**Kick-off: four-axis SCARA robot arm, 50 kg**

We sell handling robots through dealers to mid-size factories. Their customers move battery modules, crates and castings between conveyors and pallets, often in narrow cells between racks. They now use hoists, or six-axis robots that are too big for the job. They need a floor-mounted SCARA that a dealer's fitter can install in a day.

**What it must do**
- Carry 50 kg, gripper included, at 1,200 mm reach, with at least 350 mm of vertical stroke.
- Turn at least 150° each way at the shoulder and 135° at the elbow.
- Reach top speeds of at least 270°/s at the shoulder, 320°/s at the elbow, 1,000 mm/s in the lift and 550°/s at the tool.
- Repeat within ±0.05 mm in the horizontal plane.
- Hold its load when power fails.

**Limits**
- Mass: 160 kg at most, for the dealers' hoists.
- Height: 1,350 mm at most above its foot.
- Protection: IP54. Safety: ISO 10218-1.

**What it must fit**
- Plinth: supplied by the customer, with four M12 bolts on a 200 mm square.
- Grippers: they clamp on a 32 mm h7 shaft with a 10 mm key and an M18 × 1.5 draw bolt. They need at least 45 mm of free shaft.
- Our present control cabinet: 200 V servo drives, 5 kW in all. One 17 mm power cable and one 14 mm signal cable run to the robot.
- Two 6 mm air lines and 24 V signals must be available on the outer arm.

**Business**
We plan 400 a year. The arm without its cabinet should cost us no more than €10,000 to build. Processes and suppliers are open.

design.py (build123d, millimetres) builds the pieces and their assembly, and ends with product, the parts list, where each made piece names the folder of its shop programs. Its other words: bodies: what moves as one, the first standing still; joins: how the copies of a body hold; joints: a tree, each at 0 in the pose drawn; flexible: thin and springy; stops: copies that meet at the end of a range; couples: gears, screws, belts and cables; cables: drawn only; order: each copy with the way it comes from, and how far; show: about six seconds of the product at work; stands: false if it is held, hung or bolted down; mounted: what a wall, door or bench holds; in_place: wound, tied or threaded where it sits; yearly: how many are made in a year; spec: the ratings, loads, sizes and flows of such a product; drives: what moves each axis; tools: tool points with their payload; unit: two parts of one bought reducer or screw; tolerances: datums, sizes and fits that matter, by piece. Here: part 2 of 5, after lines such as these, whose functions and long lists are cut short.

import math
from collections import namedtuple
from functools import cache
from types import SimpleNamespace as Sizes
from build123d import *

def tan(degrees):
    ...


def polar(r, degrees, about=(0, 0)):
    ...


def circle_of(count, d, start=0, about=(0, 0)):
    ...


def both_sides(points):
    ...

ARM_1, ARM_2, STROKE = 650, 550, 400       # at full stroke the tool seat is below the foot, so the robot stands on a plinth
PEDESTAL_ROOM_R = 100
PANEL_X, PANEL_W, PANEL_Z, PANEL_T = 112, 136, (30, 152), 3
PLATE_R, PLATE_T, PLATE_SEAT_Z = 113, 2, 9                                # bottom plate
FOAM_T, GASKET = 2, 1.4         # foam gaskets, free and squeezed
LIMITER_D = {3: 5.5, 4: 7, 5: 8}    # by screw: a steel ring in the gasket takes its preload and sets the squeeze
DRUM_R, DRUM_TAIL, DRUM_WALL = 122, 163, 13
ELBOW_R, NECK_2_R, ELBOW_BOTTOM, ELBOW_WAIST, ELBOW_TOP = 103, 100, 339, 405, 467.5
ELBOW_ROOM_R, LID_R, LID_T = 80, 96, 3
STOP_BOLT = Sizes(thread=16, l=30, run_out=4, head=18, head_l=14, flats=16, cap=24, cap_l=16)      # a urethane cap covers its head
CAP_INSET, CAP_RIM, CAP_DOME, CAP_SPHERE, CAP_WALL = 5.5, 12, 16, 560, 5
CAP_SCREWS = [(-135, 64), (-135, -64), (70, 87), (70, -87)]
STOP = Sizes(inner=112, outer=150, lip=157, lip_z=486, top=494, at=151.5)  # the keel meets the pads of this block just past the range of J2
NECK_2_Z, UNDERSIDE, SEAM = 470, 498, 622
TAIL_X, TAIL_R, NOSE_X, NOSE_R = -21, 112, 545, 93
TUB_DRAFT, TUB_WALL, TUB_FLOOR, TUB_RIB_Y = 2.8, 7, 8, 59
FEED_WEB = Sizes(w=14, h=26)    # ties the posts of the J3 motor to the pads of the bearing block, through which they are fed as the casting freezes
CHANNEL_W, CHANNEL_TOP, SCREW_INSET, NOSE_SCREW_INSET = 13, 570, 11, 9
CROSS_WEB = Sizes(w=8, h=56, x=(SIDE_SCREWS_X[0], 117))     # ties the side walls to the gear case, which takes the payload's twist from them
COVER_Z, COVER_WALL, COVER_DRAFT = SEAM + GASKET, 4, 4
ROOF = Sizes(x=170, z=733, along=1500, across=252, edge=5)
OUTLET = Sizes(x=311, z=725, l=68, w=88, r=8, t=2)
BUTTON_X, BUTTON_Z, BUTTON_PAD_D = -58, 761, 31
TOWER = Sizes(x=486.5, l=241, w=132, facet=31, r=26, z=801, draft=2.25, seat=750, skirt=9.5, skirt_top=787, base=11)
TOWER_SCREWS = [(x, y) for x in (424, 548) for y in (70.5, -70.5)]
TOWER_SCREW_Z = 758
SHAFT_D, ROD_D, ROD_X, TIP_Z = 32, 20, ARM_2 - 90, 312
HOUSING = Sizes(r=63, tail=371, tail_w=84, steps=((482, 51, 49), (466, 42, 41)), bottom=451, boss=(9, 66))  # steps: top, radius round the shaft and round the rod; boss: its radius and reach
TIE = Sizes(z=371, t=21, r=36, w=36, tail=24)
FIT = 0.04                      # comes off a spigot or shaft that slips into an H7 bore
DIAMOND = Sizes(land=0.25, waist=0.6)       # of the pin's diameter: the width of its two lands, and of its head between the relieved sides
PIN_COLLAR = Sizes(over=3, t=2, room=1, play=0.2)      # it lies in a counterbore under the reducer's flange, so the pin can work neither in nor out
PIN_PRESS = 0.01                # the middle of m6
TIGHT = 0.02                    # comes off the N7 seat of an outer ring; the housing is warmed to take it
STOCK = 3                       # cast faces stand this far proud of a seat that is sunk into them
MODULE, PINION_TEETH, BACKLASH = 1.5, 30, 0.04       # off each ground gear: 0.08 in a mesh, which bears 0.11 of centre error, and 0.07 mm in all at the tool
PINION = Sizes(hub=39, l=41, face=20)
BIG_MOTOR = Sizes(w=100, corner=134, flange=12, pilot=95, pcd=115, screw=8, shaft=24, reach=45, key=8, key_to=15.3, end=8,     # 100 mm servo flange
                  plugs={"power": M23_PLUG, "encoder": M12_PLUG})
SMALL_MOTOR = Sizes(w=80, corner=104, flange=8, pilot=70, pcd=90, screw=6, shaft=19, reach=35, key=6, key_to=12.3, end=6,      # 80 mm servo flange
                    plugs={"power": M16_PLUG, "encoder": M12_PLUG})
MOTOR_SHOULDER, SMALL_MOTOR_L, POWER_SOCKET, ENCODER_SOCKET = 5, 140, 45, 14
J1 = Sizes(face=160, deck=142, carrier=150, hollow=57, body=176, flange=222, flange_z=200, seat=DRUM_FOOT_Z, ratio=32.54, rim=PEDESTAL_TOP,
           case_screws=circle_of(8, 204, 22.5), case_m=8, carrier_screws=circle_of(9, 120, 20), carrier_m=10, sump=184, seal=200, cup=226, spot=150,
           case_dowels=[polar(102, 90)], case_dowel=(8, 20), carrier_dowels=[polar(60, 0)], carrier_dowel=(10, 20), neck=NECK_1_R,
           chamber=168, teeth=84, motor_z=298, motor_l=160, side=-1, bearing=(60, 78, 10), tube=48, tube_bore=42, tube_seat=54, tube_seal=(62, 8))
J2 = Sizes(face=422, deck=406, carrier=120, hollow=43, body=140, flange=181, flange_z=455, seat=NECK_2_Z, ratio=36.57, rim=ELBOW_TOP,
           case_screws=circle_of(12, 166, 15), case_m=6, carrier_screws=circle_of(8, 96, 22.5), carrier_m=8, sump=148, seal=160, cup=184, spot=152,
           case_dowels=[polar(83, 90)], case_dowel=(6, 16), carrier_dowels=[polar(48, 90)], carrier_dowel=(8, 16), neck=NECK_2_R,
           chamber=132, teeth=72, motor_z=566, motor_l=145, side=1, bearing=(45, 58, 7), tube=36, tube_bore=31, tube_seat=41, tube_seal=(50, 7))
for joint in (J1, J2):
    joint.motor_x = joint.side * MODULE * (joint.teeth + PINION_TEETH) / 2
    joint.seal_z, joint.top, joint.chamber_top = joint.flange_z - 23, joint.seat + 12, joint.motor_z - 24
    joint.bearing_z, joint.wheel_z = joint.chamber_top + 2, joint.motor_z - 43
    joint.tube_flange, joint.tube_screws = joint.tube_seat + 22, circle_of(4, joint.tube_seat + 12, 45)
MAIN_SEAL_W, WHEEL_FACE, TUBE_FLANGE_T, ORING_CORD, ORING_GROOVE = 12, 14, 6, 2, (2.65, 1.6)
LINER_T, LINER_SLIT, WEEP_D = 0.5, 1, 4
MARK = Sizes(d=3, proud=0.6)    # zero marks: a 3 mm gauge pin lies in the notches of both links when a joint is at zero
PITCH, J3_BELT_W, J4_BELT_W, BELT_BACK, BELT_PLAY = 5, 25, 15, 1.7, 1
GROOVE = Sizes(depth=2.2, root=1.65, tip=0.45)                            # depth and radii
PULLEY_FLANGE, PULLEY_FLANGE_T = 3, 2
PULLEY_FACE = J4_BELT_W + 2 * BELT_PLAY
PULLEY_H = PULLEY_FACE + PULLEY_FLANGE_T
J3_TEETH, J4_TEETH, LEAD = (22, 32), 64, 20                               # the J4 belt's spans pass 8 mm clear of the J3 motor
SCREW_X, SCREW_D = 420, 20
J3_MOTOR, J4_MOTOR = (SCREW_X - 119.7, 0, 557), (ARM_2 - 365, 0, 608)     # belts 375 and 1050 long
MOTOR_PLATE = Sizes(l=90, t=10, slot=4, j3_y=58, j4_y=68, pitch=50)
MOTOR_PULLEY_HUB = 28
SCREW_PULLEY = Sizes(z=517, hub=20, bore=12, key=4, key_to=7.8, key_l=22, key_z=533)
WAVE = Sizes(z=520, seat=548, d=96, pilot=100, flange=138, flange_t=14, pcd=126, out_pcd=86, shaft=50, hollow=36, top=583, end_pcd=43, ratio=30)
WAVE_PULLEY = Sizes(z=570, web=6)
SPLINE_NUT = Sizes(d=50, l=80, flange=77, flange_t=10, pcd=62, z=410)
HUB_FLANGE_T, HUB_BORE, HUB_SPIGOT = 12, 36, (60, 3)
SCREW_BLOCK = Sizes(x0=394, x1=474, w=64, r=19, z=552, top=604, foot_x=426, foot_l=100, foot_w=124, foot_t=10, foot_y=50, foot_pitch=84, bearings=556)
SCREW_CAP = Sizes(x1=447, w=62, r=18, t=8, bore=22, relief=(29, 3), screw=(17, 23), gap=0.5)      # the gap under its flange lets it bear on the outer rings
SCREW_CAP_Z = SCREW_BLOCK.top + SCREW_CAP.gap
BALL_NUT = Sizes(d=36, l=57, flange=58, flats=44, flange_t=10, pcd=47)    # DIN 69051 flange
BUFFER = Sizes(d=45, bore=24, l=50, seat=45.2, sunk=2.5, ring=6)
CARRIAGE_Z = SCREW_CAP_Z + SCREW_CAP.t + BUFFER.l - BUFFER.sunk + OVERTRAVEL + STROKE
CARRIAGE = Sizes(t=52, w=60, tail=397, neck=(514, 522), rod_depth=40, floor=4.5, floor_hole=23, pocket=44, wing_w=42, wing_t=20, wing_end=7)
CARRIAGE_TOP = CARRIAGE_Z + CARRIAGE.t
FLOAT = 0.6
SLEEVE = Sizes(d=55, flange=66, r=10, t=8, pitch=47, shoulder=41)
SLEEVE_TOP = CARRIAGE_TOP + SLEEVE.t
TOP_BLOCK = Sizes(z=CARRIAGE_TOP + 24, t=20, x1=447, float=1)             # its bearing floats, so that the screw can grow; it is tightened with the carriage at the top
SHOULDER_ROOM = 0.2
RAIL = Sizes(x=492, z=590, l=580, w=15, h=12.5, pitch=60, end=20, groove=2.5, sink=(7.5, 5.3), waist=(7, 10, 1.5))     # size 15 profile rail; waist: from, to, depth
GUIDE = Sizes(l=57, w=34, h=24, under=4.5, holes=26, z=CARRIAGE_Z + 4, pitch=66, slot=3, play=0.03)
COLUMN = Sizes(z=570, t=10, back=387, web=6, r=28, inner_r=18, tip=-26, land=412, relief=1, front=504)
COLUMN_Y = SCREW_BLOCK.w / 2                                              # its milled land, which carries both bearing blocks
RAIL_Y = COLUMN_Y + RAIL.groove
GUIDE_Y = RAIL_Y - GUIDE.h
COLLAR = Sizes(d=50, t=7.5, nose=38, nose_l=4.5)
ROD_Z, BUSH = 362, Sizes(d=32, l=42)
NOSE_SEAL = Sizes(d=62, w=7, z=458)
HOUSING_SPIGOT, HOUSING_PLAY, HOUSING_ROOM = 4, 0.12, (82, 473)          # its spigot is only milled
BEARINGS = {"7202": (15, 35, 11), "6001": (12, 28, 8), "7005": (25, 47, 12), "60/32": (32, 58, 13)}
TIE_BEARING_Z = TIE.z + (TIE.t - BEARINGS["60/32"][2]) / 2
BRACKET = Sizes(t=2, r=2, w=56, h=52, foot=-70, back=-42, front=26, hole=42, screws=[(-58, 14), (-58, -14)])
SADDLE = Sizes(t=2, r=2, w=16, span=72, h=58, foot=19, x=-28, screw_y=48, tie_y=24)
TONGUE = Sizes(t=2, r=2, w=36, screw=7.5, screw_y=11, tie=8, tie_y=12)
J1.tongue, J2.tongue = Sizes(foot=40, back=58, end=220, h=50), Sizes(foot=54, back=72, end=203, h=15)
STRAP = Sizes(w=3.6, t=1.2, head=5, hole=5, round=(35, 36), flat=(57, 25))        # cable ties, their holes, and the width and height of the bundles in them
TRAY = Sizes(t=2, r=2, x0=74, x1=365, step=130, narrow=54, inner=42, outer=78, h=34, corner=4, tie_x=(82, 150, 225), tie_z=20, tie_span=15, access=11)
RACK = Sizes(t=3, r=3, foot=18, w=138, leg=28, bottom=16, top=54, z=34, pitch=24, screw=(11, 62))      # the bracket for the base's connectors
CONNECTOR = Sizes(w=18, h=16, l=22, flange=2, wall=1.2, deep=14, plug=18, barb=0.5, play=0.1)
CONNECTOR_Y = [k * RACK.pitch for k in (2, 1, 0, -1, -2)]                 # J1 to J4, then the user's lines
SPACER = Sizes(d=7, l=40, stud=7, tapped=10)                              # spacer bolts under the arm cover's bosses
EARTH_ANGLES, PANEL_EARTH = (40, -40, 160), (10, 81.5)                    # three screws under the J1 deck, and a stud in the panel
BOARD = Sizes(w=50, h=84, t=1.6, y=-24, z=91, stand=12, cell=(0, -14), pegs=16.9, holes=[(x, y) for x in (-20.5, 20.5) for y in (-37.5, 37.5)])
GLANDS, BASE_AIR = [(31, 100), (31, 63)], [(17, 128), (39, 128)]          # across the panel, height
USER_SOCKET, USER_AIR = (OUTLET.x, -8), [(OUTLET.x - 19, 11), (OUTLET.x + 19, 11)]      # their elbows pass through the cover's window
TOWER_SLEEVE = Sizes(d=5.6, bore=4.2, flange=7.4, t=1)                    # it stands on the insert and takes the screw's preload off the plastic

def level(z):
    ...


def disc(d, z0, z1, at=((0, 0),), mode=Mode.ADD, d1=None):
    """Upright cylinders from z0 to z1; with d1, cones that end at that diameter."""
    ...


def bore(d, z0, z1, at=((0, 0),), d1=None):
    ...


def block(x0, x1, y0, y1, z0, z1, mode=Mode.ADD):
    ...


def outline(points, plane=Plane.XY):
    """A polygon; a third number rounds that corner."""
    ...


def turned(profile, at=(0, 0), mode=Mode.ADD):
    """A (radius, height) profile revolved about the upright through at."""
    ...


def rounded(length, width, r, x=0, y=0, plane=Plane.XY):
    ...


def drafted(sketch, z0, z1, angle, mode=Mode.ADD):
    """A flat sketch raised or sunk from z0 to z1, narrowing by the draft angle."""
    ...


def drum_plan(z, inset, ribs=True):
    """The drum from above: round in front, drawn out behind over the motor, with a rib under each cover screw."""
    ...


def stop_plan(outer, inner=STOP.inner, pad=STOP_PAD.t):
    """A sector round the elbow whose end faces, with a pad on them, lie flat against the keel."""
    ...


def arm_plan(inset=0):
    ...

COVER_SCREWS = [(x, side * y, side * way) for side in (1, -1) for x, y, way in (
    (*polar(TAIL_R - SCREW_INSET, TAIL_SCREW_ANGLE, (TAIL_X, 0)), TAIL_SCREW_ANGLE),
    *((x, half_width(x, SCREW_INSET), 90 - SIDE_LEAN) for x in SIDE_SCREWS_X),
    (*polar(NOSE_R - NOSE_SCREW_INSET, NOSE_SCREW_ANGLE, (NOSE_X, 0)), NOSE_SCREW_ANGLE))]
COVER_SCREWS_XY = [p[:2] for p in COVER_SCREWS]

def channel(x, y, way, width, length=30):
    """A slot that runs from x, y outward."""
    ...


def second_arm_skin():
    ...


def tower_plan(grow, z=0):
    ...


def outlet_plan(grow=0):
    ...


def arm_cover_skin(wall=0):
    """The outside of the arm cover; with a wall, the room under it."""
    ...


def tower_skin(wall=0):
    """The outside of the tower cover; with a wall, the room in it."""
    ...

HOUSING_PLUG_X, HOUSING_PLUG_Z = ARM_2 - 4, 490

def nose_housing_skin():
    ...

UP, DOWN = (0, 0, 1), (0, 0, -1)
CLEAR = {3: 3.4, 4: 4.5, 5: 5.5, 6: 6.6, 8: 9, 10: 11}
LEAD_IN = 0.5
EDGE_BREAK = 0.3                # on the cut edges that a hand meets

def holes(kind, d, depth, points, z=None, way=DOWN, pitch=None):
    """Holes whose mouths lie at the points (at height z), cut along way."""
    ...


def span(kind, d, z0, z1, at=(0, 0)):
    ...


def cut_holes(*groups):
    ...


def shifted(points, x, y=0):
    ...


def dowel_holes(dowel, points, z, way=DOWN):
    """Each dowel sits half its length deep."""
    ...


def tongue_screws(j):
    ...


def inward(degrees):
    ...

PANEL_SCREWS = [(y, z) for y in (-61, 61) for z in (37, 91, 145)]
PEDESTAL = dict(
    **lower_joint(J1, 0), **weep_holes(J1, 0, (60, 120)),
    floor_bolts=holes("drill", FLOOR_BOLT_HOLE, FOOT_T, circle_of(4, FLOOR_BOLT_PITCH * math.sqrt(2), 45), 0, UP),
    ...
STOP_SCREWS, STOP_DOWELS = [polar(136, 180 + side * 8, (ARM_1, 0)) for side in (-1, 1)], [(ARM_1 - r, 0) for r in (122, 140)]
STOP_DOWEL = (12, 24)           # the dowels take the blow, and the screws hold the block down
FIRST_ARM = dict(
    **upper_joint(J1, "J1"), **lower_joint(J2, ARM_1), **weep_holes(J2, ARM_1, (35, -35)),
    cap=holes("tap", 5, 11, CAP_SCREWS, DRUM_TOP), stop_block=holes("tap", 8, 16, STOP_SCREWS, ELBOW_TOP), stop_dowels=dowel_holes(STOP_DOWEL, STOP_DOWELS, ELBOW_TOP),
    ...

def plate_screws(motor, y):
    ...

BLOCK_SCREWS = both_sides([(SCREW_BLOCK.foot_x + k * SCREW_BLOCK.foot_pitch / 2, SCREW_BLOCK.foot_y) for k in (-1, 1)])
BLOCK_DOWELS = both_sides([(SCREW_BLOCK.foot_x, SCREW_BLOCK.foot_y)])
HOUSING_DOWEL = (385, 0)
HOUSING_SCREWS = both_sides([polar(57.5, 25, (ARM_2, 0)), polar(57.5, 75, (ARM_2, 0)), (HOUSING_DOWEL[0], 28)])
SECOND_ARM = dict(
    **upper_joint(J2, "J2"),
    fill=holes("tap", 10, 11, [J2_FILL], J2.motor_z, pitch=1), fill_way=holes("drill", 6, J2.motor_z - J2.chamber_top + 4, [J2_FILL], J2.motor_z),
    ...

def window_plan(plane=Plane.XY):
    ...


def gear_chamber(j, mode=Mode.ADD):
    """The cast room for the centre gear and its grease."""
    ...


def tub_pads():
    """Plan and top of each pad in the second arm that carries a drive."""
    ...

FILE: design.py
@cache
def second_arm_casting():
    floor = UNDERSIDE + TUB_FLOOR
    with BuildPart() as casting:
        add(second_arm_skin())
        with BuildPart(mode=Mode.SUBTRACT) as room:         # ribs and bosses
            drafted(arm_plan(TUB_WALL), SEAM, floor, TUB_DRAFT)
            fillet(room.edges().group_by(Axis.Z)[0], 5)
            for x, y, way in COVER_SCREWS:
                drafted(channel(x, y, way, CHANNEL_W + 6), SEAM, floor, -1.5, Mode.SUBTRACT)
            for plan, top in tub_pads():
                drafted(plan, top, floor, -1.5, Mode.SUBTRACT)
            drafted(rounded(200, 200, 96, ARM_2 + 26), WAVE.seat + STOCK, floor, -1.5, Mode.SUBTRACT)
            for x in CROSS_WEB.x:
                drafted(rounded(CROSS_WEB.w, 2 * TAIL_R, 2, x), floor + CROSS_WEB.h, floor, -1.5, Mode.SUBTRACT)
            for side in (1, -1):
                drafted(rounded(340, 6, 2, 322, side * TUB_RIB_Y), floor + 24, floor, -2, Mode.SUBTRACT)
                rear, front = J3_MOTOR[0] - MOTOR_PLATE.pitch / 2, SCREW_BLOCK.x0
                drafted(rounded(front - rear, FEED_WEB.w, 2, (rear + front) / 2, side * MOTOR_PLATE.j3_y), floor + FEED_WEB.h, floor, -2, Mode.SUBTRACT)
                for x in (J4_MOTOR[0] - 23, J4_MOTOR[0] + 29):
                    drafted(rounded(6, 42, 2, x, side * (MOTOR_PLATE.j4_y + 21)), J4_MOTOR[2] - 22, floor, -1.5, Mode.SUBTRACT)
            drafted(rounded(14, 2 * TUB_RIB_Y, 2, HOUSING_DOWEL[0]), floor + 7, floor, -3, Mode.SUBTRACT)
        for x, y, way in COVER_SCREWS:
            drafted(channel(x, y, way, CHANNEL_W - 2), CHANNEL_TOP - 2, UNDERSIDE - 1, -1.2, Mode.SUBTRACT)
        gear_chamber(J2, Mode.SUBTRACT)
    return casting.part


def make_second_arm():
    with BuildPart() as arm:
        add(second_arm_casting())
        cut_holes(*SECOND_ARM.values())
    return arm.part


# ---------------------------------------------------------------- moulded covers
OUTLET_SCREWS = both_sides([(OUTLET.x + k * 25, 37) for k in (-1, 1)])
INSERT_L = {5: 8, 4: 8, 3: 5}
BUTTON_HOLE = 16.2
SPACERS = [p for p in COVER_SCREWS_XY if p[0] < ARM_2]
BOSS_Z = {p: COVER_Z + SPACER.l * (p in SPACERS) for p in COVER_SCREWS_XY}       # where the cover is tall its bosses end short, on spacer bolts


def roof_z(x, y):
    return ROOF.z - (x - ROOF.x) ** 2 / 2 / ROOF.along - y ** 2 / 2 / ROOF.across


@cache
def arm_cover_room():
    """The room under the cover, less the bosses for its inserts."""
    with BuildPart() as room:
        add(arm_cover_skin(COVER_WALL))
        for x, y, way in COVER_SCREWS:
            drafted(channel(x, y, way, 10, 12), BOSS_Z[x, y], TOWER.seat - 6, -0.6, Mode.SUBTRACT)
        for x, y in TOWER_SCREWS:
            drafted(channel(x, y, math.copysign(90, y), 10, 8), TOWER.seat - 15, TOWER.seat, -1, Mode.SUBTRACT)
        bore(8, OUTLET.z - 10, OUTLET.z, OUTLET_SCREWS, d1=8.5)
    return room.part


def outlet_window():
    return rounded(OUTLET.l - 11, OUTLET.w - 28, 6, OUTLET.x)


def tower_mouth():
    return tower_plan(-3)


def arm_cover_openings(mode=Mode.ADD):
    """What the mould's upper half forms: the tower's mouth, the outlet window, the button hole and the holes for inserts."""
    drafted(tower_mouth(), TOWER.seat + 1, TOWER.seat - COVER_WALL, 3, mode)
    drafted(outlet_window(), OUTLET.z + 1, OUTLET.z - COVER_WALL, 3, mode)
    disc(BUTTON_HOLE, BUTTON_Z - COVER_WALL, BUTTON_Z + 1, [(BUTTON_X, 0)], mode)
    disc(5, TOWER.seat - 12, TOWER.seat + 1, TOWER_SCREWS, mode)
    disc(4, OUTLET.z - 7, OUTLET.z + 1, OUTLET_SCREWS, mode)


def arm_cover_pins(mode=Mode.ADD):
    """Holes for the inserts, cored on up the bosses."""
    for p, z in BOSS_Z.items():
        disc(6, z - 1, z + INSERT_L[5] + 1, [p], mode)
        disc(5.8, z + INSERT_L[5] + 1, round(roof_z(*p)) - COVER_WALL - 1, [p], mode, d1=4.9)


def make_arm_cover():
    with BuildPart() as cover:
        add(arm_cover_skin())
        add(arm_cover_room(), mode=Mode.SUBTRACT)
        arm_cover_openings(Mode.SUBTRACT)
        arm_cover_pins(Mode.SUBTRACT)
    return cover.part


@cache
def tower_outside():
    with BuildPart() as outside:
        add(tower_skin())
        for x, y in TOWER_SCREWS:
            drafted(channel(x, y, math.copysign(90, y), 7.6, 10), TOWER_SCREW_Z, TOWER.z + 2, -0.6, Mode.SUBTRACT)
        bore(TOWER_SLEEVE.d + 0.2, TOWER.seat, TOWER_SCREW_Z, TOWER_SCREWS)
    return outside.part


@cache
def tower_room():
    with BuildPart() as room:
        add(tower_skin(COVER_WALL))
        for x, y in TOWER_SCREWS:
            drafted(channel(x, y, math.copysign(90, y), 14, 10), TOWER.seat - COVER_WALL, TOWER.z + 8, -0.6, Mode.SUBTRACT)
    return room.part


def make_tower_cover():
    with BuildPart() as cover:
        add(tower_outside())
        add(tower_room(), mode=Mode.SUBTRACT)
    return cover.part


# ---------------------------------------------------------------- cut from sheet
def flat(plan, thickness, *drilled):
    """A flat piece on z = 0, with holes given as (diameter, points)."""
    with BuildPart() as piece:
        extrude(plan, thickness, dir=UP)
        for d, points in drilled:
            bore(d, 0, thickness, points)
    return piece.part


def ring(outer, inner=0):
    with BuildSketch() as sketch:
        Circle(outer / 2)
        if inner:
            Circle(inner / 2, mode=Mode.SUBTRACT)
    return sketch.sketch


def frame(outer, inner, ears=(), ear_d=0):
    """A gasket's band between two outlines, with ears round its screws."""
    with BuildSketch() as sketch:
        add(outer)
        with BuildSketch(mode=Mode.SUBTRACT) as opening:
            add(inner)
            if ears:
                with Locations(*ears):
                    Circle(ear_d / 2, mode=Mode.SUBTRACT)
                fillet(opening.vertices().filter_by(lambda v: any(abs(math.dist(tuple(v)[:2], ear) - ear_d / 2) < 0.01 for ear in ears) and inner.faces()[0].outer_wire().distance_to(v) < 0.01), 1)
    return sketch.sketch


def gasket(plan, screw, points):
    """Its holes are a little small, and hold the limiters."""
    return flat(plan, FOAM_T, (LIMITER_D[screw] - 0.2, points))


def xy(group, x=0):
    return [(p[0] - x, p[1]) for p in group.at]


def panel_plan():
    return rounded(PANEL_W, PANEL_Z[1] - PANEL_Z[0], 6, 0, sum(PANEL_Z) / 2)


BOARD_POSTS, STANDOFF_D = shifted(BOARD.holes, BOARD.y, BOARD.z), 4.2
PANEL_HOLES, CLINCH_HOLES = [(CLEAR[4], PANEL_SCREWS), (25.4, GLANDS), (12.3, BASE_AIR)], [(STANDOFF_D, BOARD_POSTS), (5, [PANEL_EARTH])]


def make_connector_panel():
    return flat(panel_plan(), PANEL_T, *PANEL_HOLES, *CLINCH_HOLES)


def make_panel_gasket():
    return gasket(frame(panel_plan(), window_plan()), 4, PANEL_SCREWS)


def make_bottom_plate():
    return flat(ring(2 * PLATE_R), PLATE_T, (CLEAR[4], xy(PEDESTAL["plate_screws"])))


def make_bottom_gasket():
    return gasket(ring(2 * PLATE_R, 2 * PEDESTAL_ROOM_R), 4, xy(PEDESTAL["plate_screws"]))


def make_elbow_lid():
    return flat(ring(2 * LID_R), LID_T, (CLEAR[4], xy(FIRST_ARM["lid"], ARM_1)))


def make_lid_gasket():
    return gasket(ring(2 * LID_R, 2 * ELBOW_ROOM_R + 1), 4, xy(FIRST_ARM["lid"], ARM_1))


def make_cap_gasket():
    return gasket(frame(drum_plan(0, CAP_INSET), drum_plan(0, DRUM_WALL, ribs=False), CAP_SCREWS, 16), 5, CAP_SCREWS)


def make_cover_gasket():
    return gasket(frame(arm_plan(0.3), arm_plan(6), COVER_SCREWS_XY, 15), 5, COVER_SCREWS_XY)


def make_tower_gasket():
    return flat(frame(tower_plan(TOWER.skirt + 0.5), tower_plan(0.5), TOWER_SCREWS, 13), FOAM_T, (TOWER_SLEEVE.d, TOWER_SCREWS))


def make_outlet_gasket():
    return gasket(frame(outlet_plan(), outlet_window()), 3, OUTLET_SCREWS)


def make_outlet_plate():
    return flat(outlet_plan(), OUTLET.t, (CLEAR[3], OUTLET_SCREWS), (16.3, [USER_SOCKET]), (12.3, USER_AIR))


def strip(line, t, r, plane):
    """The section of a bent strip of thickness t with inside radius r, from the corners of its middle line."""
    with BuildSketch() as sketch:
        with BuildLine():
            FilletPolyline(*line, radius=r + t / 2)
        trace(line_width=t)
    return plane * sketch.sketch


BRACKET_LINE = [(BRACKET.foot, BRACKET.t / 2), (BRACKET.back, BRACKET.t / 2), (BRACKET.back, BRACKET.h - BRACKET.t / 2), (BRACKET.front, BRACKET.h - BRACKET.t / 2)]
SADDLE_LINE = [(-SADDLE.span / 2 - SADDLE.foot, -SADDLE.t / 2), (-SADDLE.span / 2, -SADDLE.t / 2), (-SADDLE.span / 2, -SADDLE.h),
               (SADDLE.span / 2, -SADDLE.h), (SADDLE.span / 2, -SADDLE.t / 2), (SADDLE.span / 2 + SADDLE.foot, -SADDLE.t / 2)]
SADDLE_TIES = [(side * SADDLE.tie_y, 0) for side in (1, -1)]
RACK_LINE = [(RACK.foot, J1.deck - RACK.t / 2), (RACK.t / 2, J1.deck - RACK.t / 2), (RACK.t / 2, RACK.bottom)]


def tongue_line(j):
    t, s = TONGUE.t, j.tongue
    return [(s.foot, t / 2), (s.back, t / 2), (s.back, s.h - t / 2), (s.end, s.h - t / 2)]


def tongue_ties(j):
    return both_sides([(j.tongue.end - TONGUE.tie, TONGUE.tie_y)])


def make_harness_bracket():
    with BuildPart() as bracket:
        extrude(strip(BRACKET_LINE, BRACKET.t, BRACKET.r, Plane.XZ), BRACKET.w / 2, both=True)
        bore(BRACKET.hole, BRACKET.h - BRACKET.t, BRACKET.h)
        bore(CLEAR[5], 0, BRACKET.t, BRACKET.screws)
    return bracket.part


def make_harness_saddle():
    with BuildPart() as saddle:
        extrude(strip(SADDLE_LINE, SADDLE.t, SADDLE.r, Plane.XZ), SADDLE.w / 2, both=True)
        bore(CLEAR[5], -SADDLE.t, 0, [(-SADDLE.screw_y, 0), (SADDLE.screw_y, 0)])
        bore(STRAP.hole, -SADDLE.h - SADDLE.t, -SADDLE.h + SADDLE.t, SADDLE_TIES)
    return saddle.part


def harness_tongue(j):
    with BuildPart() as tongue:
        extrude(strip(tongue_line(j), TONGUE.t, TONGUE.r, Plane.XZ), TONGUE.w / 2, both=True)
        bore(CLEAR[5], 0, TONGUE.t, tongue_screws(j))
        bore(STRAP.hole, j.tongue.h - TONGUE.t, j.tongue.h, tongue_ties(j))
    return tongue.part


def make_j1_harness_tongue():
    return harness_tongue(J1)


def make_j2_harness_tongue():
    return harness_tongue(J2)


TRAY_Z = J4_MOTOR[2]
TRAY_LINE = [(TRAY.inner, TRAY_Z + TRAY.t / 2), (TRAY.outer - TRAY.t / 2, TRAY_Z + TRAY.t / 2), (TRAY.outer - TRAY.t / 2, TRAY_Z + TRAY.h)]
TRAY_SCREWS = plate_screws(J4_MOTOR, MOTOR_PLATE.j4_y)[::2]
TRAY_ACCESS = plate_screws(J3_MOTOR, MOTOR_PLATE.j3_y)[::2]               # a driver reaches the J3 plate's screws through the tray
TRAY_TIE_HOLES = [(x, TRAY_Z + TRAY.tie_z + k * TRAY.tie_span / 2) for x in TRAY.tie_x for k in (-1, 1)]


def make_left_lead_tray():
    with BuildPart() as tray:
        extrude(strip(TRAY_LINE, TRAY.t, TRAY.r, Plane.YZ.offset(TRAY.x0)), TRAY.x1 - TRAY.x0, dir=(1, 0, 0))
        block(TRAY.x0, TRAY.step, TRAY.inner, TRAY.narrow, TRAY_Z, TRAY_Z + TRAY.t, Mode.SUBTRACT)
        fillet(tray.edges().filter_by(Axis.Z).filter_by_position(Axis.Y, 0, TRAY.narrow + 1) + tray.edges().filter_by(Axis.Y).group_by(Axis.Z)[-1], TRAY.corner)
        bore(CLEAR[6], TRAY_Z, TRAY_Z + TRAY.t, TRAY_SCREWS)
        bore(TRAY.access, TRAY_Z, TRAY_Z + TRAY.t, TRAY_ACCESS)
        cut_holes(holes("drill", STRAP.hole, TRAY.t, [(x, TRAY.outer, z) for x, z in TRAY_TIE_HOLES], way=(0, -1, 0)))
    return tray.part


def make_right_lead_tray():
    with BuildPart() as tray:
        add(make_left_lead_tray())
        mirror(about=Plane.XZ, mode=Mode.REPLACE)
    return tray.part


def make_connector_bracket():
    """It hangs by two legs under the J1 deck, facing the panel."""
    with BuildPart() as bracket:
        extrude(strip(RACK_LINE, RACK.t, RACK.r, Plane.XZ), RACK.w / 2, both=True)
        block(0, RACK.foot, RACK.leg - RACK.w / 2, RACK.w / 2 - RACK.leg, RACK.top, J1.deck, Mode.SUBTRACT)
        with BuildSketch(Plane.YZ):
            with Locations(*[(y, RACK.z) for y in CONNECTOR_Y]):
                Rectangle(CONNECTOR.w, CONNECTOR.h)
        extrude(amount=RACK.t, mode=Mode.SUBTRACT)
        bore(CLEAR[5], J1.deck - RACK.t, J1.deck, both_sides([RACK.screw]))
    return bracket.part


def make_encoder_board():
    return flat(rounded(BOARD.w, BOARD.h, 2), BOARD.t, (3.2, BOARD.holes + shifted([(-BOARD.pegs / 2, 0), (BOARD.pegs / 2, 0)], *BOARD.cell)))


# ---------------------------------------------------------------- turned pieces
def tube_profile(j):
    """The outside of a cable tube, from its flange up to its tip."""
    seat, top, (groove, deep), z = j.tube_seat / 2 - FIT / 2, j.motor_z + 6 - j.deck, ORING_GROOVE, j.face - j.deck - 1
    return [(j.tube_flange / 2 - 0.5, -TUBE_FLANGE_T), (j.tube_flange / 2, 0.5 - TUBE_FLANGE_T), (j.tube_flange / 2, 0), (seat, 0),
            (seat, z / 2), (seat - deep, z / 2), (seat - deep, z / 2 + groove), (seat, z / 2 + groove), (seat, z - 1.5), (seat - 0.6, z),
            (j.tube / 2, z), (j.tube / 2, top - 2), (j.tube / 2 - 0.7, top)]


def cable_tube(j):
    with BuildPart() as tube:
        outside = tube_profile(j)
        turned([(j.tube_bore / 2 + 1, -TUBE_FLANGE_T), *outside, (j.tube_bore / 2 + 0.7, outside[-1][1]), (j.tube_bore / 2, outside[-1][1] - 0.7),
                (j.tube_bore / 2, 1 - TUBE_FLANGE_T)])
        bore(CLEAR[4], -TUBE_FLANGE_T, 0, j.tube_screws)
    return tube.part


def make_j1_cable_tube():
    return cable_tube(J1)


def make_j2_cable_tube():
    return cable_tube(J2)


def gear_plan(teeth, turn=0):
    """Involute teeth at 20 degrees, the first one on +x."""
    pitch, tip, root = (MODULE * (teeth + k) / 2 for k in (0, 2, -2.5))
    base = pitch * math.cos(math.radians(20))

    def half(r):
        roll = math.acos(min(base / r, 1))
        return math.degrees((math.pi * MODULE / 2 - BACKLASH) / (2 * pitch) + tan(20) - math.radians(20) - math.tan(roll) + roll)

    start, edges = max(base, root + 0.45), []
    for k in range(teeth):
        a, flare = turn + 360 * k / teeth, math.degrees(0.35 / root)
        for side in (-1, 1):
            edges.append(Edge.make_three_point_arc(*(polar(r, a + side * half(r)) for r in (start, pitch, tip))))
            edges.append(Edge.make_line(polar(start, a + side * half(start)), polar(root, a + side * (half(start) + flare))))
        edges.append(Edge.make_three_point_arc(*(polar(tip, a + side * half(tip)) for side in (-1, 0, 1))))
        edges.append(Edge.make_line(polar(root, a + half(start) + flare), polar(root, a + 360 / teeth - half(start) - flare)))
    return Face(Wire(edges))


def keyed_bore(d, key, key_to, z0, z1):
    turned([(0, z0), (d / 2 + LEAD_IN, z0), (d / 2, z0 + LEAD_IN), (d / 2, z1 - LEAD_IN), (d / 2 + LEAD_IN, z1), (0, z1)], mode=Mode.SUBTRACT)
    block(0, key_to, -key / 2, key / 2, z0, z1, Mode.SUBTRACT)     # DIN 6885 keyway


def make_pinion():
    """The reducer maker's input gear, ground to match the centre gear."""
    with BuildPart() as pinion:
        extrude(gear_plan(PINION_TEETH), PINION.face, dir=UP)
        turned([(0, PINION.face), (PINION.hub / 2 + 1, PINION.face), (PINION.hub / 2, PINION.face + 1), (PINION.hub / 2, PINION.l - 0.5), (PINION.hub / 2 - 0.5, PINION.l), (0, PINION.l)])
        keyed_bore(BIG_MOTOR.shaft, BIG_MOTOR.key, BIG_MOTOR.key_to, 0, PINION.l)
    return pinion.part


def pulley_r(teeth):
    return round(teeth * PITCH / math.pi / 2 - 0.57, 2)


def groove_side(teeth):
    """One side of the groove on +x: the end of the land, the middle of the tip's radius, where that meets the root's radius, and the root."""
    r = pulley_r(teeth)
    root, tip, apart = r - GROOVE.depth + GROOVE.root, r - GROOVE.tip, GROOVE.root + GROOVE.tip
    angle = math.degrees(math.acos((root ** 2 + tip ** 2 - apart ** 2) / (2 * root * tip)))
    x, y = polar(tip, angle)
    flank = math.degrees(math.atan2(-y, root - x))
    return polar(r, angle), polar(GROOVE.tip, (angle + flank) / 2, (x, y)), polar(GROOVE.tip, flank, (x, y)), (r - GROOVE.depth, 0)


def pulley_plan(teeth):
    land, tip, flank, root = (Vector(*p) for p in groove_side(teeth))
    back_land, back_tip, back_flank = (Vector(p.X, -p.Y) for p in (land, tip, flank))
    arcs = [(back_land, back_tip, back_flank), (back_flank, root, flank), (flank, tip, land), (land, polar(pulley_r(teeth), 180 / teeth), back_land.rotate(Axis.Z, 360 / teeth))]
    return Face(Wire([Edge.make_three_point_arc(*arc).rotate(Axis.Z, 360 * k / teeth) for k in range(teeth) for arc in arcs]))


def make_keyed_pulley(teeth, belt_w, hub, length, bore_d, key):
    """A catalogue pulley with two flanges, and its hub above."""
    face, flange = belt_w + 2 * BELT_PLAY, 2 * (pulley_r(teeth) + PULLEY_FLANGE)
    with BuildPart() as pulley:
        extrude(level(PULLEY_FLANGE_T) * pulley_plan(teeth), face, dir=UP)
        for z in (0, PULLEY_FLANGE_T + face):
            disc(flange, z, z + PULLEY_FLANGE_T)
        disc(hub, face + 2 * PULLEY_FLANGE_T, length)
        keyed_bore(bore_d, key.key, key.key_to, 0, length)
    return pulley.part


def make_motor_pulley(teeth, belt_w, motor, z):
    return make_keyed_pulley(teeth, belt_w, MOTOR_PULLEY_HUB, motor[2] - MOTOR_SHOULDER - z, SMALL_MOTOR.shaft, SMALL_MOTOR)


def make_screw_pulley():
    return make_keyed_pulley(J3_TEETH[1], J3_BELT_W, SCREW_PULLEY.hub, SCREW_BLOCK.bearings - SCREW_PULLEY.z, SCREW_PULLEY.bore, SCREW_PULLEY)


WAVE_END_SCREWS = circle_of(6, WAVE.end_pcd)
REDUCER_PULLEY = dict(pilot=span("seat", WAVE.shaft, 0, PULLEY_H - WAVE_PULLEY.web), bore=span("room", WAVE.hollow, 0, PULLEY_H),
                      screws=holes("drill", CLEAR[3], WAVE_PULLEY.web, WAVE_END_SCREWS, PULLEY_H))


def make_reducer_pulley():
    with BuildPart() as pulley:
        disc(2 * (pulley_r(J4_TEETH) + PULLEY_FLANGE), 0, PULLEY_FLANGE_T)
        extrude(level(PULLEY_FLANGE_T) * pulley_plan(J4_TEETH), PULLEY_FACE, dir=UP)
        cut_holes(*REDUCER_PULLEY.values())
    return pulley.part


HUB_Z = SPLINE_NUT.z + SPLINE_NUT.l
HUB_L = WAVE.z - HUB_Z
NUT_SCREWS, OUTPUT_SCREWS = circle_of(4, SPLINE_NUT.pcd, 45), circle_of(8, WAVE.out_pcd)
HUB_BOSS_D, HUB_PILOT = 74, 3
HUB_PROFILE = [(HUB_BOSS_D / 2 - 0.5, 0), (HUB_BOSS_D / 2, 0.5), (HUB_BOSS_D / 2, HUB_L - HUB_FLANGE_T), (WAVE.d / 2 - 0.5, HUB_L - HUB_FLANGE_T),
               (WAVE.d / 2, HUB_L - HUB_FLANGE_T + 0.5), (WAVE.d / 2, HUB_L), ((HUB_SPIGOT[0] - FIT) / 2, HUB_L),
               ((HUB_SPIGOT[0] - FIT) / 2, HUB_L + HUB_SPIGOT[1] - 0.5), ((HUB_SPIGOT[0] - FIT) / 2 - 0.5, HUB_L + HUB_SPIGOT[1])]
SPLINE_HUB = dict(pilot=span("seat", SPLINE_NUT.d, 0, HUB_PILOT + 1), bore=span("room", HUB_BORE, 0, HUB_L + HUB_SPIGOT[1]),
                  nut=holes("tap", 6, 12, NUT_SCREWS, 0, UP), output=holes("drill", CLEAR[5], HUB_FLANGE_T, OUTPUT_SCREWS, HUB_L - HUB_FLANGE_T, UP))


def make_spline_hub():
    with BuildPart() as hub:
        turned([(0, 0), *HUB_PROFILE, (0, HUB_L + HUB_SPIGOT[1])])
        cut_holes(*SPLINE_HUB.values())
    return hub.part


COLLAR_L = COLLAR.t + COLLAR.nose_l
COLLAR_PROFILE = [(COLLAR.d / 2 - 0.5, 0), (COLLAR.d / 2, 0.5), (COLLAR.d / 2, COLLAR.t - 0.5), (COLLAR.d / 2 - 0.5, COLLAR.t), (COLLAR.nose / 2, COLLAR.t), (COLLAR.nose / 2, COLLAR_L)]
COLLAR_SCREWS = [holes("tap through", 4, (COLLAR.d - SHAFT_D) / 2 + 0.5, [polar(COLLAR.d / 2, a)], COLLAR.t / 2, inward(a)) for a in (45, 135)]


def make_shaft_collar():
    with BuildPart() as collar:
        turned([(0, 0), *COLLAR_PROFILE, (0, COLLAR_L)])
        cut_holes(span("seat", SHAFT_D, 0, COLLAR_L), *COLLAR_SCREWS)
    return collar.part


STOP_BOLT_PROFILE = [(STOP_BOLT.head / 2 - 0.5, -STOP_BOLT.head_l), (STOP_BOLT.head / 2, 0.5 - STOP_BOLT.head_l), (STOP_BOLT.head / 2, 0), (STOP_BOLT.thread / 2, 0),
                     (STOP_BOLT.thread / 2, STOP_BOLT.l - 1.5), (STOP_BOLT.thread / 2 - 1.5, STOP_BOLT.l)]


def make_j1_stop_bolt():
    """Its head has two flats for a spanner, under the cap."""
    with BuildPart() as bolt:
        turned([(0, -STOP_BOLT.head_l), *STOP_BOLT_PROFILE, (0, STOP_BOLT.l)])
        for side in (1, -1):
            block(side * STOP_BOLT.flats / 2, side * STOP_BOLT.head, -STOP_BOLT.head, STOP_BOLT.head, -STOP_BOLT.head_l, -STOP_BOLT.head_l / 2, Mode.SUBTRACT)
    return bolt.part


ROD_L = CARRIAGE_Z + CARRIAGE.rod_depth - ROD_Z
GUIDE_ROD = dict(end=holes("tap", 8, 16, [(0, 0)], ROD_L))


def make_guide_rod():
    r = (ROD_D - FIT / 2) / 2      # 20 g6 shafting
    with BuildPart() as rod:
        turned([(0, 0), (r - 1, 0), (r, 1), (r, ROD_L - 1), (r - 1, ROD_L), (0, ROD_L)])
        cut_holes(*GUIDE_ROD.values())
    return rod.part


# ---------------------------------------------------------------- milled pieces
STOP_BLOCK = dict(screws=holes("drill", CLEAR[8], STOP.top - ELBOW_TOP, STOP_SCREWS, STOP.top), heads=holes("sink", 14, 9, STOP_SCREWS, STOP.top),
                  dowels=dowel_holes(STOP_DOWEL, STOP_DOWELS, ELBOW_TOP, UP))


def make_stop_block():
    with BuildPart() as stop:
        extrude(level(ELBOW_TOP) * stop_plan(STOP.outer), STOP.lip_z - ELBOW_TOP, dir=UP)
        extrude(level(STOP.lip_z) * stop_plan(STOP.lip), STOP.top - STOP.lip_z, dir=UP)
        cut_holes(*STOP_BLOCK.values())
    return stop.part

HOUSING_TOP = UNDERSIDE + HOUSING_SPIGOT
NOSE_HOUSING = dict(
    room=span("room", HOUSING_ROOM[0], HOUSING_TOP, HOUSING_ROOM[1], (ARM_2, 0)), seal=span("seat", NOSE_SEAL.d, HOUSING_ROOM[1], NOSE_SEAL.z, (ARM_2, 0)),
    mouth=span("room", SPLINE_NUT.d + 3, NOSE_SEAL.z, HOUSING.bottom, (ARM_2, 0)),
    bush=span("seat", BUSH.d, UNDERSIDE, UNDERSIDE - BUSH.l, (ROD_X, 0)), rod=holes("drill", ROD_D + 2, UNDERSIDE - HOUSING.bottom, [(ROD_X, 0)], UNDERSIDE),
    dowel=holes("ream", 5, 8.5, [HOUSING_DOWEL], UNDERSIDE), screws=holes("drill", CLEAR[4], UNDERSIDE - HOUSING.steps[0][0], HOUSING_SCREWS, UNDERSIDE),
    heads=holes("sink", 8, 4.5, HOUSING_SCREWS, HOUSING.steps[0][0], UP),
    plug=holes("tap", 6, 10, [(HOUSING_PLUG_X, HOUSING.boss[1])], HOUSING_PLUG_Z, (0, -1, 0)),
    plug_way=holes("drill", 3, HOUSING.boss[1] - HOUSING_ROOM[0] / 2 + 2, [(HOUSING_PLUG_X, HOUSING.boss[1])], HOUSING_PLUG_Z, (0, -1, 0)))


def make_nose_housing():
    with BuildPart() as housing:
        add(nose_housing_skin())
        chamfer([edge for face in housing.faces().filter_by(Plane.XY).sort_by(Axis.Z)[:-1] for edge in face.outer_wire().edges()], EDGE_BREAK)
        r = (WAVE.pilot - HOUSING_PLAY) / 2
        turned([(0, UNDERSIDE), (r, UNDERSIDE), (r, HOUSING_TOP - LEAD_IN), (r - LEAD_IN, HOUSING_TOP), (0, HOUSING_TOP)], (ARM_2, 0))
        cut_holes(*NOSE_HOUSING.values())
        chamfer([edge for wire in housing.faces().sort_by(Axis.Z)[0].inner_wires() for edge in wire.edges()], EDGE_BREAK)
    return housing.part


def keyhole(head_r, width, tail, tail_r, blend):
    """A round head on the tool axis, with a bar that runs back toward the elbow."""
    with BuildSketch() as sketch:
        with Locations((ARM_2, 0)):
            Circle(head_r)
        with Locations(((tail + ARM_2) / 2, 0)):
            Rectangle(ARM_2 - tail, width)
        fillet(sketch.vertices().filter_by(lambda v: v.X > tail + 1 and abs(v.Y) > 1), blend)
        fillet(sketch.vertices().group_by(Axis.X)[0], tail_r)
    return sketch.sketch


def tie_plan():
    return keyhole(TIE.r, TIE.w, ROD_X - TIE.tail, 3, 14)


TIE_TOP, TIE_SCREW = TIE.z + TIE.t, (ROD_X - 16.5, TIE.w / 2, TIE.z + TIE.t / 2)
TIE_SLIT, CIRCLIP = 2, Sizes(groove=61, w=2.15, t=2)        # DIN 472, 58 mm bore
TIE_PLATE = dict(
    bearing=span("seat", BEARINGS["60/32"][1], TIE.z, TIE_BEARING_Z + BEARINGS["60/32"][2], (ARM_2, 0)), lip=span("room", 52, TIE.z, TIE_TOP, (ARM_2, 0)),
    rod=span("seat", ROD_D, TIE.z, TIE_TOP, (ROD_X, 0)), head=holes("sink", 9.5, 5.5, [TIE_SCREW], way=(0, -1, 0)),
    zero_mark=holes("sink", MARK.d, 10, [(ARM_2, -TIE.r - MARK.proud)], TIE.z, UP),      # J4 is at zero when the shaft's keyway lies under it
    clamp=holes("drill", CLEAR[5], TIE.w / 2, [TIE_SCREW], way=(0, -1, 0)),
    thread=holes("tap through", 5, (TIE.w - TIE_SLIT) / 2, [(TIE_SCREW[0], -TIE_SLIT / 2, TIE_SCREW[2])], way=(0, -1, 0)))


def make_tie_plate():
    with BuildPart() as plate:
        extrude(level(TIE.z) * tie_plan(), TIE.t, dir=UP)
        cut_holes(*TIE_PLATE.values())
        bore(CIRCLIP.groove, TIE_BEARING_Z - CIRCLIP.w, TIE_BEARING_Z, [(ARM_2, 0)])
        block(ROD_X - TIE.tail, ROD_X, -TIE_SLIT / 2, TIE_SLIT / 2, TIE.z, TIE_TOP, Mode.SUBTRACT)
    return plate.part


def carriage_plan():
    """A bar, with a square head under the sleeve's flange."""
    c, head = CARRIAGE, SLEEVE.flange / 2
    side = [(c.tail, c.w / 2, 14), (c.neck[0], c.w / 2, 14), (c.neck[1], head, 6), (ARM_2 + head, head, SLEEVE.r)]
    return outline([*side, *((x, -y, r) for x, y, r in side[::-1])])


def wing_plan():
    """The wing over and under the carriage that carries the guide blocks, before their pocket is cut."""
    back, front = GUIDE_Y - CARRIAGE.wing_t, CARRIAGE.w / 2 - 2
    return rounded(CARRIAGE.wing_w, front - back, 2, RAIL.x, (back + front) / 2)


BALL_NUT_SCREWS = both_sides([polar(BALL_NUT.pcd / 2, a) for a in (45, 90, 135)])
GUIDE_Z = [GUIDE.z, GUIDE.z + GUIDE.pitch]
GUIDE_HOLES = both_sides([(k * GUIDE.holes / 2, GUIDE.holes / 2) for k in (-1, 1)])
GUIDE_SCREWS = [(RAIL.x + x, GUIDE_Y - CARRIAGE.wing_t, z + dz) for z in GUIDE_Z for x, dz in GUIDE_HOLES]
WING_Z = (GUIDE_Z[0] - GUIDE.holes / 2 - CARRIAGE.wing_end, GUIDE_Z[1] + GUIDE.holes / 2 + CARRIAGE.wing_end)
SLEEVE_SCREWS = both_sides([(ARM_2 + k * SLEEVE.pitch / 2, SLEEVE.pitch / 2) for k in (-1, 1)])
LIFT_CARRIAGE = dict(
    sleeve=span("room", SLEEVE.d + FLOAT, CARRIAGE_TOP, CARRIAGE_Z, (ARM_2, 0)), sleeve_screws=holes("tap", 6, 14, SLEEVE_SCREWS, CARRIAGE_TOP),
    nut=span("room", BALL_NUT.d + FLOAT, CARRIAGE_TOP, CARRIAGE_Z + CARRIAGE.floor, (SCREW_X, 0)), nut_screws=holes("tap", 6, 12, shifted(BALL_NUT_SCREWS, SCREW_X), CARRIAGE_TOP),
    screw=holes("drill", CARRIAGE.floor_hole, CARRIAGE.t, [(SCREW_X, 0)], CARRIAGE_Z, UP),
    rod=span("sink", math.ceil(ROD_D + FLOAT), CARRIAGE_Z, CARRIAGE_Z + CARRIAGE.rod_depth, (ROD_X, 0)), rod_screw=holes("drill", CLEAR[8], CARRIAGE.t, [(ROD_X, 0)], CARRIAGE_Z, UP),
    guides=holes("drill", CLEAR[4], CARRIAGE.wing_t, GUIDE_SCREWS, way=(0, 1, 0)),
    guide_heads=holes("sink", 8, CARRIAGE.w / 2 + GUIDE_Y - CARRIAGE.wing_t, [(x, -CARRIAGE.w / 2, z) for x, _, z in GUIDE_SCREWS if CARRIAGE_Z < z < CARRIAGE_TOP], way=(0, 1, 0)))


def make_lift_carriage():
    with BuildPart() as carriage:
        extrude(level(CARRIAGE_Z) * carriage_plan(), CARRIAGE.t, dir=UP)
        extrude(level(WING_Z[0]) * wing_plan(), WING_Z[1] - WING_Z[0], dir=UP)
        for width, room, floor in ((CARRIAGE.pocket, 0, GUIDE_Y + GUIDE.slot), (GUIDE.w, SHOULDER_ROOM, GUIDE_Y)):
            block(RAIL.x - width / 2, RAIL.x + width / 2 + room, floor, CARRIAGE.w, *WING_Z, Mode.SUBTRACT)
        cut_holes(*LIFT_CARRIAGE.values())
    return carriage.part


def sleeve_flange_plan():
    return rounded(SLEEVE.flange, SLEEVE.flange, SLEEVE.r, ARM_2)


BEARING_SLEEVE = dict(
    **{name: holes("seat", BEARINGS["7005"][1] - TIGHT, BEARINGS["7005"][2], [(ARM_2, 0)], z, way) for name, z, way in (("lower", CARRIAGE_Z, UP), ("upper", SLEEVE_TOP, DOWN))},
    shoulder=span("room", SLEEVE.shoulder, CARRIAGE_Z, SLEEVE_TOP, (ARM_2, 0)), screws=holes("drill", CLEAR[6], SLEEVE.t, SLEEVE_SCREWS, CARRIAGE_TOP, UP))


def make_bearing_sleeve():
    """Two angular contact bearings, back to back at its ends, hold the shaft's top: the rail steadies it there, and the spline nut below."""
    r = SLEEVE.d / 2
    with BuildPart() as holder:
        extrude(level(CARRIAGE_TOP) * sleeve_flange_plan(), SLEEVE.t, dir=UP)
        turned([(0, CARRIAGE_Z), (r - LEAD_IN, CARRIAGE_Z), (r, CARRIAGE_Z + LEAD_IN), (r, CARRIAGE_TOP), (0, CARRIAGE_TOP)], (ARM_2, 0))
        cut_holes(*BEARING_SLEEVE.values())
    return holder.part


SCREW_CAP_SPIGOT, SCREW_CAP_D = SCREW_CAP_Z - SCREW_BLOCK.bearings - 2 * BEARINGS["7202"][2], BEARINGS["7202"][1] - 0.1
SCREW_CAP_SCREWS = both_sides([(k * SCREW_CAP.screw[0], SCREW_CAP.screw[1]) for k in (-1, 1)])
SCREW_BEARING_CAP = dict(
    bore=holes("drill", SCREW_CAP.bore, SCREW_CAP_SPIGOT + SCREW_CAP.t, [(0, 0)], -SCREW_CAP_SPIGOT, UP), relief=holes("room", *SCREW_CAP.relief, [(0, 0)], -SCREW_CAP_SPIGOT, UP),
    buffer=span("seat", BUFFER.seat, SCREW_CAP.t, SCREW_CAP.t - BUFFER.sunk), screws=holes("drill", CLEAR[4], SCREW_CAP.t, SCREW_CAP_SCREWS, 0, UP))


def screw_cap_plan():
    back, front, half = SCREW_BLOCK.x0 - SCREW_X, SCREW_CAP.x1 - SCREW_X, SCREW_CAP.w / 2
    return outline([(back, -half, SCREW_CAP.r), (front, -half, 6), (front, half, 6), (back, half, SCREW_CAP.r)])


def make_screw_bearing_cap():
    """Its spigot reaches down to the outer rings and clamps them, and its top is the lower buffer's seat."""
    r, end = SCREW_CAP_D / 2, -SCREW_CAP_SPIGOT
    with BuildPart() as cap:
        extrude(screw_cap_plan(), SCREW_CAP.t, dir=UP)
        turned([(0, end), (r - LEAD_IN, end), (r, end + LEAD_IN), (r, 0), (0, 0)])
        cut_holes(*SCREW_BEARING_CAP.values())
    return cap.part


def block_plan(front):
    """Rounded behind, where the column wraps it."""
    b = SCREW_BLOCK
    return outline([(b.x0, -COLUMN_Y, b.r), (front, -COLUMN_Y, 3), (front, COLUMN_Y, 3), (b.x0, COLUMN_Y, b.r)])


def block_foot_plan():
    return rounded(SCREW_BLOCK.foot_l, SCREW_BLOCK.foot_w, 5, SCREW_BLOCK.foot_x)


def on_land(points, y=COLUMN_Y):
    return [(x, y, z) for x, z in points]


COLUMN_ROWS, COLUMN_DOWEL, COLUMN_SINK = (COLUMN.z + 8, SCREW_BLOCK.top - 8), (8, 16), 6.5
COLUMN_LOW, COLUMN_DOWELS = [(x, z) for x in (418, 467) for z in COLUMN_ROWS], list(zip((431, 454), COLUMN_ROWS))
COLUMN_HIGH = [(x, TOP_BLOCK.z + TOP_BLOCK.t / 2) for x in (420, 439)]
RAIL_SCREWS = [(RAIL.x, RAIL.z + z) for z in range(RAIL.end, RAIL.l, RAIL.pitch)]
BEARING_BLOCK = dict(
    bearings=span("seat", BEARINGS["7202"][1], SCREW_BLOCK.top, SCREW_BLOCK.bearings, (SCREW_X, 0)), lip=span("room", SCREW_CAP.relief[0], SCREW_BLOCK.z, SCREW_BLOCK.bearings, (SCREW_X, 0)),
    cap=holes("tap", 4, 9, shifted(SCREW_CAP_SCREWS, SCREW_X), SCREW_BLOCK.top), foot=holes("drill", CLEAR[6], SCREW_BLOCK.foot_t, BLOCK_SCREWS, SCREW_BLOCK.z, UP),
    dowels=holes("ream through", 6, SCREW_BLOCK.foot_t, BLOCK_DOWELS, SCREW_BLOCK.z, UP), rod=holes("drill", ROD_D + 2, SCREW_BLOCK.top - SCREW_BLOCK.z, [(ROD_X, 0)], SCREW_BLOCK.z, UP),
    column=holes("tap", 6, 10, on_land(COLUMN_LOW), way=(0, -1, 0)), column_dowels=dowel_holes(COLUMN_DOWEL, on_land(COLUMN_DOWELS), None, (0, -1, 0)))


def make_bearing_block():
    with BuildPart() as seat:
        extrude(level(SCREW_BLOCK.z) * block_foot_plan(), SCREW_BLOCK.foot_t, dir=UP)
        extrude(level(SCREW_BLOCK.z) * block_plan(SCREW_BLOCK.x1), SCREW_BLOCK.top - SCREW_BLOCK.z, dir=UP)
        cut_holes(*BEARING_BLOCK.values())
    return seat.part


TOP_BEARING_BLOCK = dict(bearing=span("seat", BEARINGS["6001"][1], TOP_BLOCK.z, TOP_BLOCK.z + BEARINGS["6001"][2] + TOP_BLOCK.float, (SCREW_X, 0)),
                         lip=holes("drill", 23, TOP_BLOCK.t, [(SCREW_X, 0)], TOP_BLOCK.z, UP), column=holes("tap", 6, 10, on_land(COLUMN_HIGH), way=(0, -1, 0)))


def make_top_block():
    with BuildPart() as seat:
        extrude(level(TOP_BLOCK.z) * block_plan(TOP_BLOCK.x1), TOP_BLOCK.t, dir=UP)
        cut_holes(*TOP_BEARING_BLOCK.values())
    return seat.part


def column_plan(stock=0):
    """An extruded angle whose heel is rounded to fit the tower."""
    c, land, outside = COLUMN, COLUMN_Y - stock, COLUMN_Y + COLUMN.t
    return outline([(c.front, land), (c.front, outside), (c.back, outside, c.r), (c.back, c.tip), (c.back + c.web, c.tip), (c.back + c.web, COLUMN_Y + c.relief, c.inner_r),
                    (c.land, COLUMN_Y + c.relief), (c.land, land)])


SCREW_COLUMN = dict(
    screws=holes("drill", CLEAR[6], COLUMN.t, on_land(COLUMN_LOW + COLUMN_HIGH), way=(0, 1, 0)),
    heads=holes("sink", 11, COLUMN_SINK, on_land(COLUMN_LOW + COLUMN_HIGH, COLUMN_Y + COLUMN.t), way=(0, -1, 0)),
    dowels=holes("ream through", COLUMN_DOWEL[0], COLUMN.t, on_land(COLUMN_DOWELS), way=(0, 1, 0)), rail=holes("tap through", 4, COLUMN.t - RAIL.groove, on_land(RAIL_SCREWS, RAIL_Y), way=(0, 1, 0)))


def make_screw_column():
    with BuildPart() as column:
        extrude(level(COLUMN.z) * column_plan(), RAIL.z + RAIL.l - COLUMN.z, dir=UP)
        block(RAIL.x - RAIL.w / 2, RAIL.x + RAIL.w / 2 + SHOULDER_ROOM, COLUMN_Y, RAIL_Y, COLUMN.z, RAIL.z + RAIL.l, Mode.SUBTRACT)
        cut_holes(*SCREW_COLUMN.values())
    return column.part


MOTOR_SEAT = dict(pilot=span("seat", SMALL_MOTOR.pilot, 0, -MOTOR_PLATE.t), screws=holes("tap through", SMALL_MOTOR.screw, MOTOR_PLATE.t, circle_of(4, SMALL_MOTOR.pcd, 45), 0))


def motor_plate_plan(y):
    return rounded(MOTOR_PLATE.l, 2 * y + 18, 8)


def motor_plate(y):
    """Slotted, so that the motor can be drawn back to tension its belt."""
    with BuildPart() as plate:
        extrude(motor_plate_plan(y), MOTOR_PLATE.t, dir=DOWN)
        cut_holes(*MOTOR_SEAT.values())
        with BuildSketch():
            with Locations(*plate_screws((0, 0), y)):
                SlotCenterToCenter(2 * MOTOR_PLATE.slot, CLEAR[6])
        extrude(amount=-MOTOR_PLATE.t, mode=Mode.SUBTRACT)
    return plate.part


def make_j3_motor_plate():
    return motor_plate(MOTOR_PLATE.j3_y)


def make_j4_motor_plate():
    return motor_plate(MOTOR_PLATE.j4_y)


# ---------------------------------------------------------------- bought parts
def revolved(profile):
    with BuildPart() as part:
        turned(profile)
    return part.part


def sleeve(outer, inner, z0, z1):
    return revolved([(inner / 2, z0), (outer / 2, z0), (outer / 2, z1), (inner / 2, z1)])


def hexagon(flats, z0, z1, mode=Mode.ADD):
    with BuildSketch(level(z0)) as sketch:
        RegularPolygon(flats / 2, 6, major_radius=False)
    extrude(sketch.sketch, z1 - z0, mode=mode)


CAP_HEAD = {3: (5.5, 2.5), 4: (7, 3), 5: (8.5, 4), 6: (10, 5), 8: (13, 6), 10: (16, 8), 16: (24, 14)}
BUTTON_HEAD = {3: (5.7, 2), 4: (7.6, 2.5), 5: (9.5, 3)}


@cache
def make_screw(name):
    standard, size = name.split(" M")
    d, length = (int(v) for v in size.split("x"))
    tip = min(0.12 * d, 0.6)
    shank = [(0, -length), (d / 2 - tip, -length), (d / 2, tip - length), (d / 2, 0)]
    if standard == "ISO4762":
        (head, key), high = CAP_HEAD[d], d
        top = [(head / 2, 0), (head / 2, 0.9 * d), (head / 2 - 0.06 * d, d), (0, d)]
    elif standard == "ISO7380":
        (head, key), high = BUTTON_HEAD[d], 0.55 * d
        top = [(head / 2, 0), (head / 2, 0.08 * d), (0.45 * head, 0.22 * d), (0.25 * head, high), (0, high)]
    else:
        key, high, top = d / 2, 0, [(0, 0)]
    with BuildPart() as screw:
        turned(shank + top)
        hexagon(key, high - (0.33 if standard == "ISO7380" else 0.55) * d, high, Mode.SUBTRACT)
    return screw.part


def make_nut(d, flats, high):
    with BuildPart() as nut:
        hexagon(flats, 0, high)
        bore(d, 0, high)
    return nut.part


def make_dowel(d, length):
    return revolved([(0, 0), (0.4 * d, 0), (d / 2, 0.1 * d), (d / 2, length - 0.1 * d), (0.4 * d, length), (0, length)])


def make_diamond_pin(d, length):
    """Its round shank is pressed in up to the collar. Its head bears only on two lands, across x, and so leaves the distance from the pilot free."""
    r, land, waist = (d - FIT) / 2, DIAMOND.land * d / 2, DIAMOND.waist * d / 2
    shank, collar, top = (d + PIN_PRESS) / 2, (d + PIN_COLLAR.over) / 2, length / 2 - PIN_COLLAR.play
    with BuildPart() as pin:
        turned([(0, 0), (0.4 * d, 0), (shank, 0.1 * d), (shank, top - PIN_COLLAR.t), (collar, top - PIN_COLLAR.t), (collar, top), (r, top),
                (r, length - 0.1 * d), (0.4 * d, length), (0, length)])
        flank = (waist - land) / math.sqrt(r ** 2 - land ** 2)
        for side in (1, -1):
            relief = [(waist, 0), (waist - flank * d / 2, d / 2), (d, d / 2), (d, -d / 2), (waist - flank * d / 2, -d / 2)]
            extrude(outline([(side * x, y) for x, y in relief], level(top)), length - top, dir=UP, mode=Mode.SUBTRACT)
    return pin.part


def raceway(d, outside, w, gap=0):
    r = (d + 0.32 * (outside - d)) / 2 + gap
    floor, low, high = r - 0.04 * (outside - d), 0.35 * w + gap, 0.65 * w - gap
    return [(r, low), (floor, low), (floor, high), (r, high)]


def make_inner_ring(d, outside, w):
    line = raceway(d, outside, w)
    return revolved([(d / 2, 0), (line[0][0], 0), *line, (line[0][0], w), (d / 2, w)])


def make_outer_ring(d, outside, w):
    line, land = raceway(d, outside, w, 0.1), (outside - 0.32 * (outside - d)) / 2
    return revolved([(line[0][0], 0.3), (land, 0.3), (land, 0), (outside / 2, 0), (outside / 2, w), (land, w), (land, w - 0.3), (line[0][0], w - 0.3), *line[::-1]])


def make_lip_seal(d, outside, w, dust_lip=False):
    """DIN 3760, its open side up."""
    r, big = d / 2, outside / 2
    heel = [(r + 0.6, 1.6), (r - 0.1, 0.4), (r - 0.1, 0)] if dust_lip else [(r + 0.6, 0)]
    return revolved([*heel, (big, 0), (big, w), (big - 1.5, w), (big - 1.5, 1.8), (r + 2.2, 1.8), (r + 2.2, w - 1), (r + 0.6, w - 1), (r - 0.2, w - 2.2), (r + 0.6, w - 4)])


def make_tube_liner(j):
    """It is slit, and goes in rolled up. Its lip rests on the tube's tip, and its flared foot springs out into the tube's mouth."""
    r, top, foot = j.tube_bore / 2, tube_profile(j)[-1][1], 1 - TUBE_FLANGE_T
    with BuildPart() as liner:
        turned([(r - LINER_T, foot - 0.2), (r + 0.3, foot - 1), (r + 0.7, foot - 0.7), (r, foot), (r, top), (r + 1.5, top), (r + 1.5, top + LINER_T), (r, top + LINER_T), (r - LINER_T, top)])
        block(0, 2 * r, -LINER_SLIT / 2, LINER_SLIT / 2, foot - 2, top + 2, Mode.SUBTRACT)
    return liner.part


def make_cable_tie(span, width, height):
    """It runs under a sheet whose face is z = 0, up through two holes span apart along y, and round the bundle, and is drawn tight against the holes' rims."""
    rim = span / 2 - math.sqrt(STRAP.hole ** 2 - STRAP.w ** 2) / 2

    def loop(grow):
        leg, half, top, under = rim + grow, width / 2 + grow, height + grow, -TONGUE.t - grow
        side = [(leg, under), (leg, 1), (half, 0.3 * height, min(4, 0.16 * height)), (half, top, 0.45 * height + grow)]
        return outline([*side, *((-y, *rest) for y, *rest in side[::-1])], Plane.YZ)

    with BuildPart() as tie:
        extrude(loop(STRAP.t), STRAP.w / 2, both=True)
        extrude(loop(0), STRAP.w / 2, both=True, mode=Mode.SUBTRACT)
        block(-STRAP.head / 2, STRAP.head / 2, -STRAP.head / 2, STRAP.head / 2, -TONGUE.t, -TONGUE.t - STRAP.head)
    return tie.part


def make_o_ring(d):
    with BuildPart() as o_ring:
        Torus((d + ORING_CORD) / 2, ORING_CORD / 2)
    return o_ring.part


def make_drain_plug():
    """DIN 908, M10 x 1."""
    with BuildPart() as plug:
        turned([(0, -8), (4.5, -8), (5, -7.5), (5, 0), (7, 0), (7, 2.5), (6.5, 3), (0, 3)])
        hexagon(5, -2, 3, Mode.SUBTRACT)
    return plug.part


def make_flush_plug():
    """DIN 906, M10 x 1."""
    with BuildPart() as plug:
        turned([(0, -8), (4.5, -8), (5, -7.5), (5, 0), (0, 0)])
        hexagon(5, -4, 0, Mode.SUBTRACT)
    return plug.part
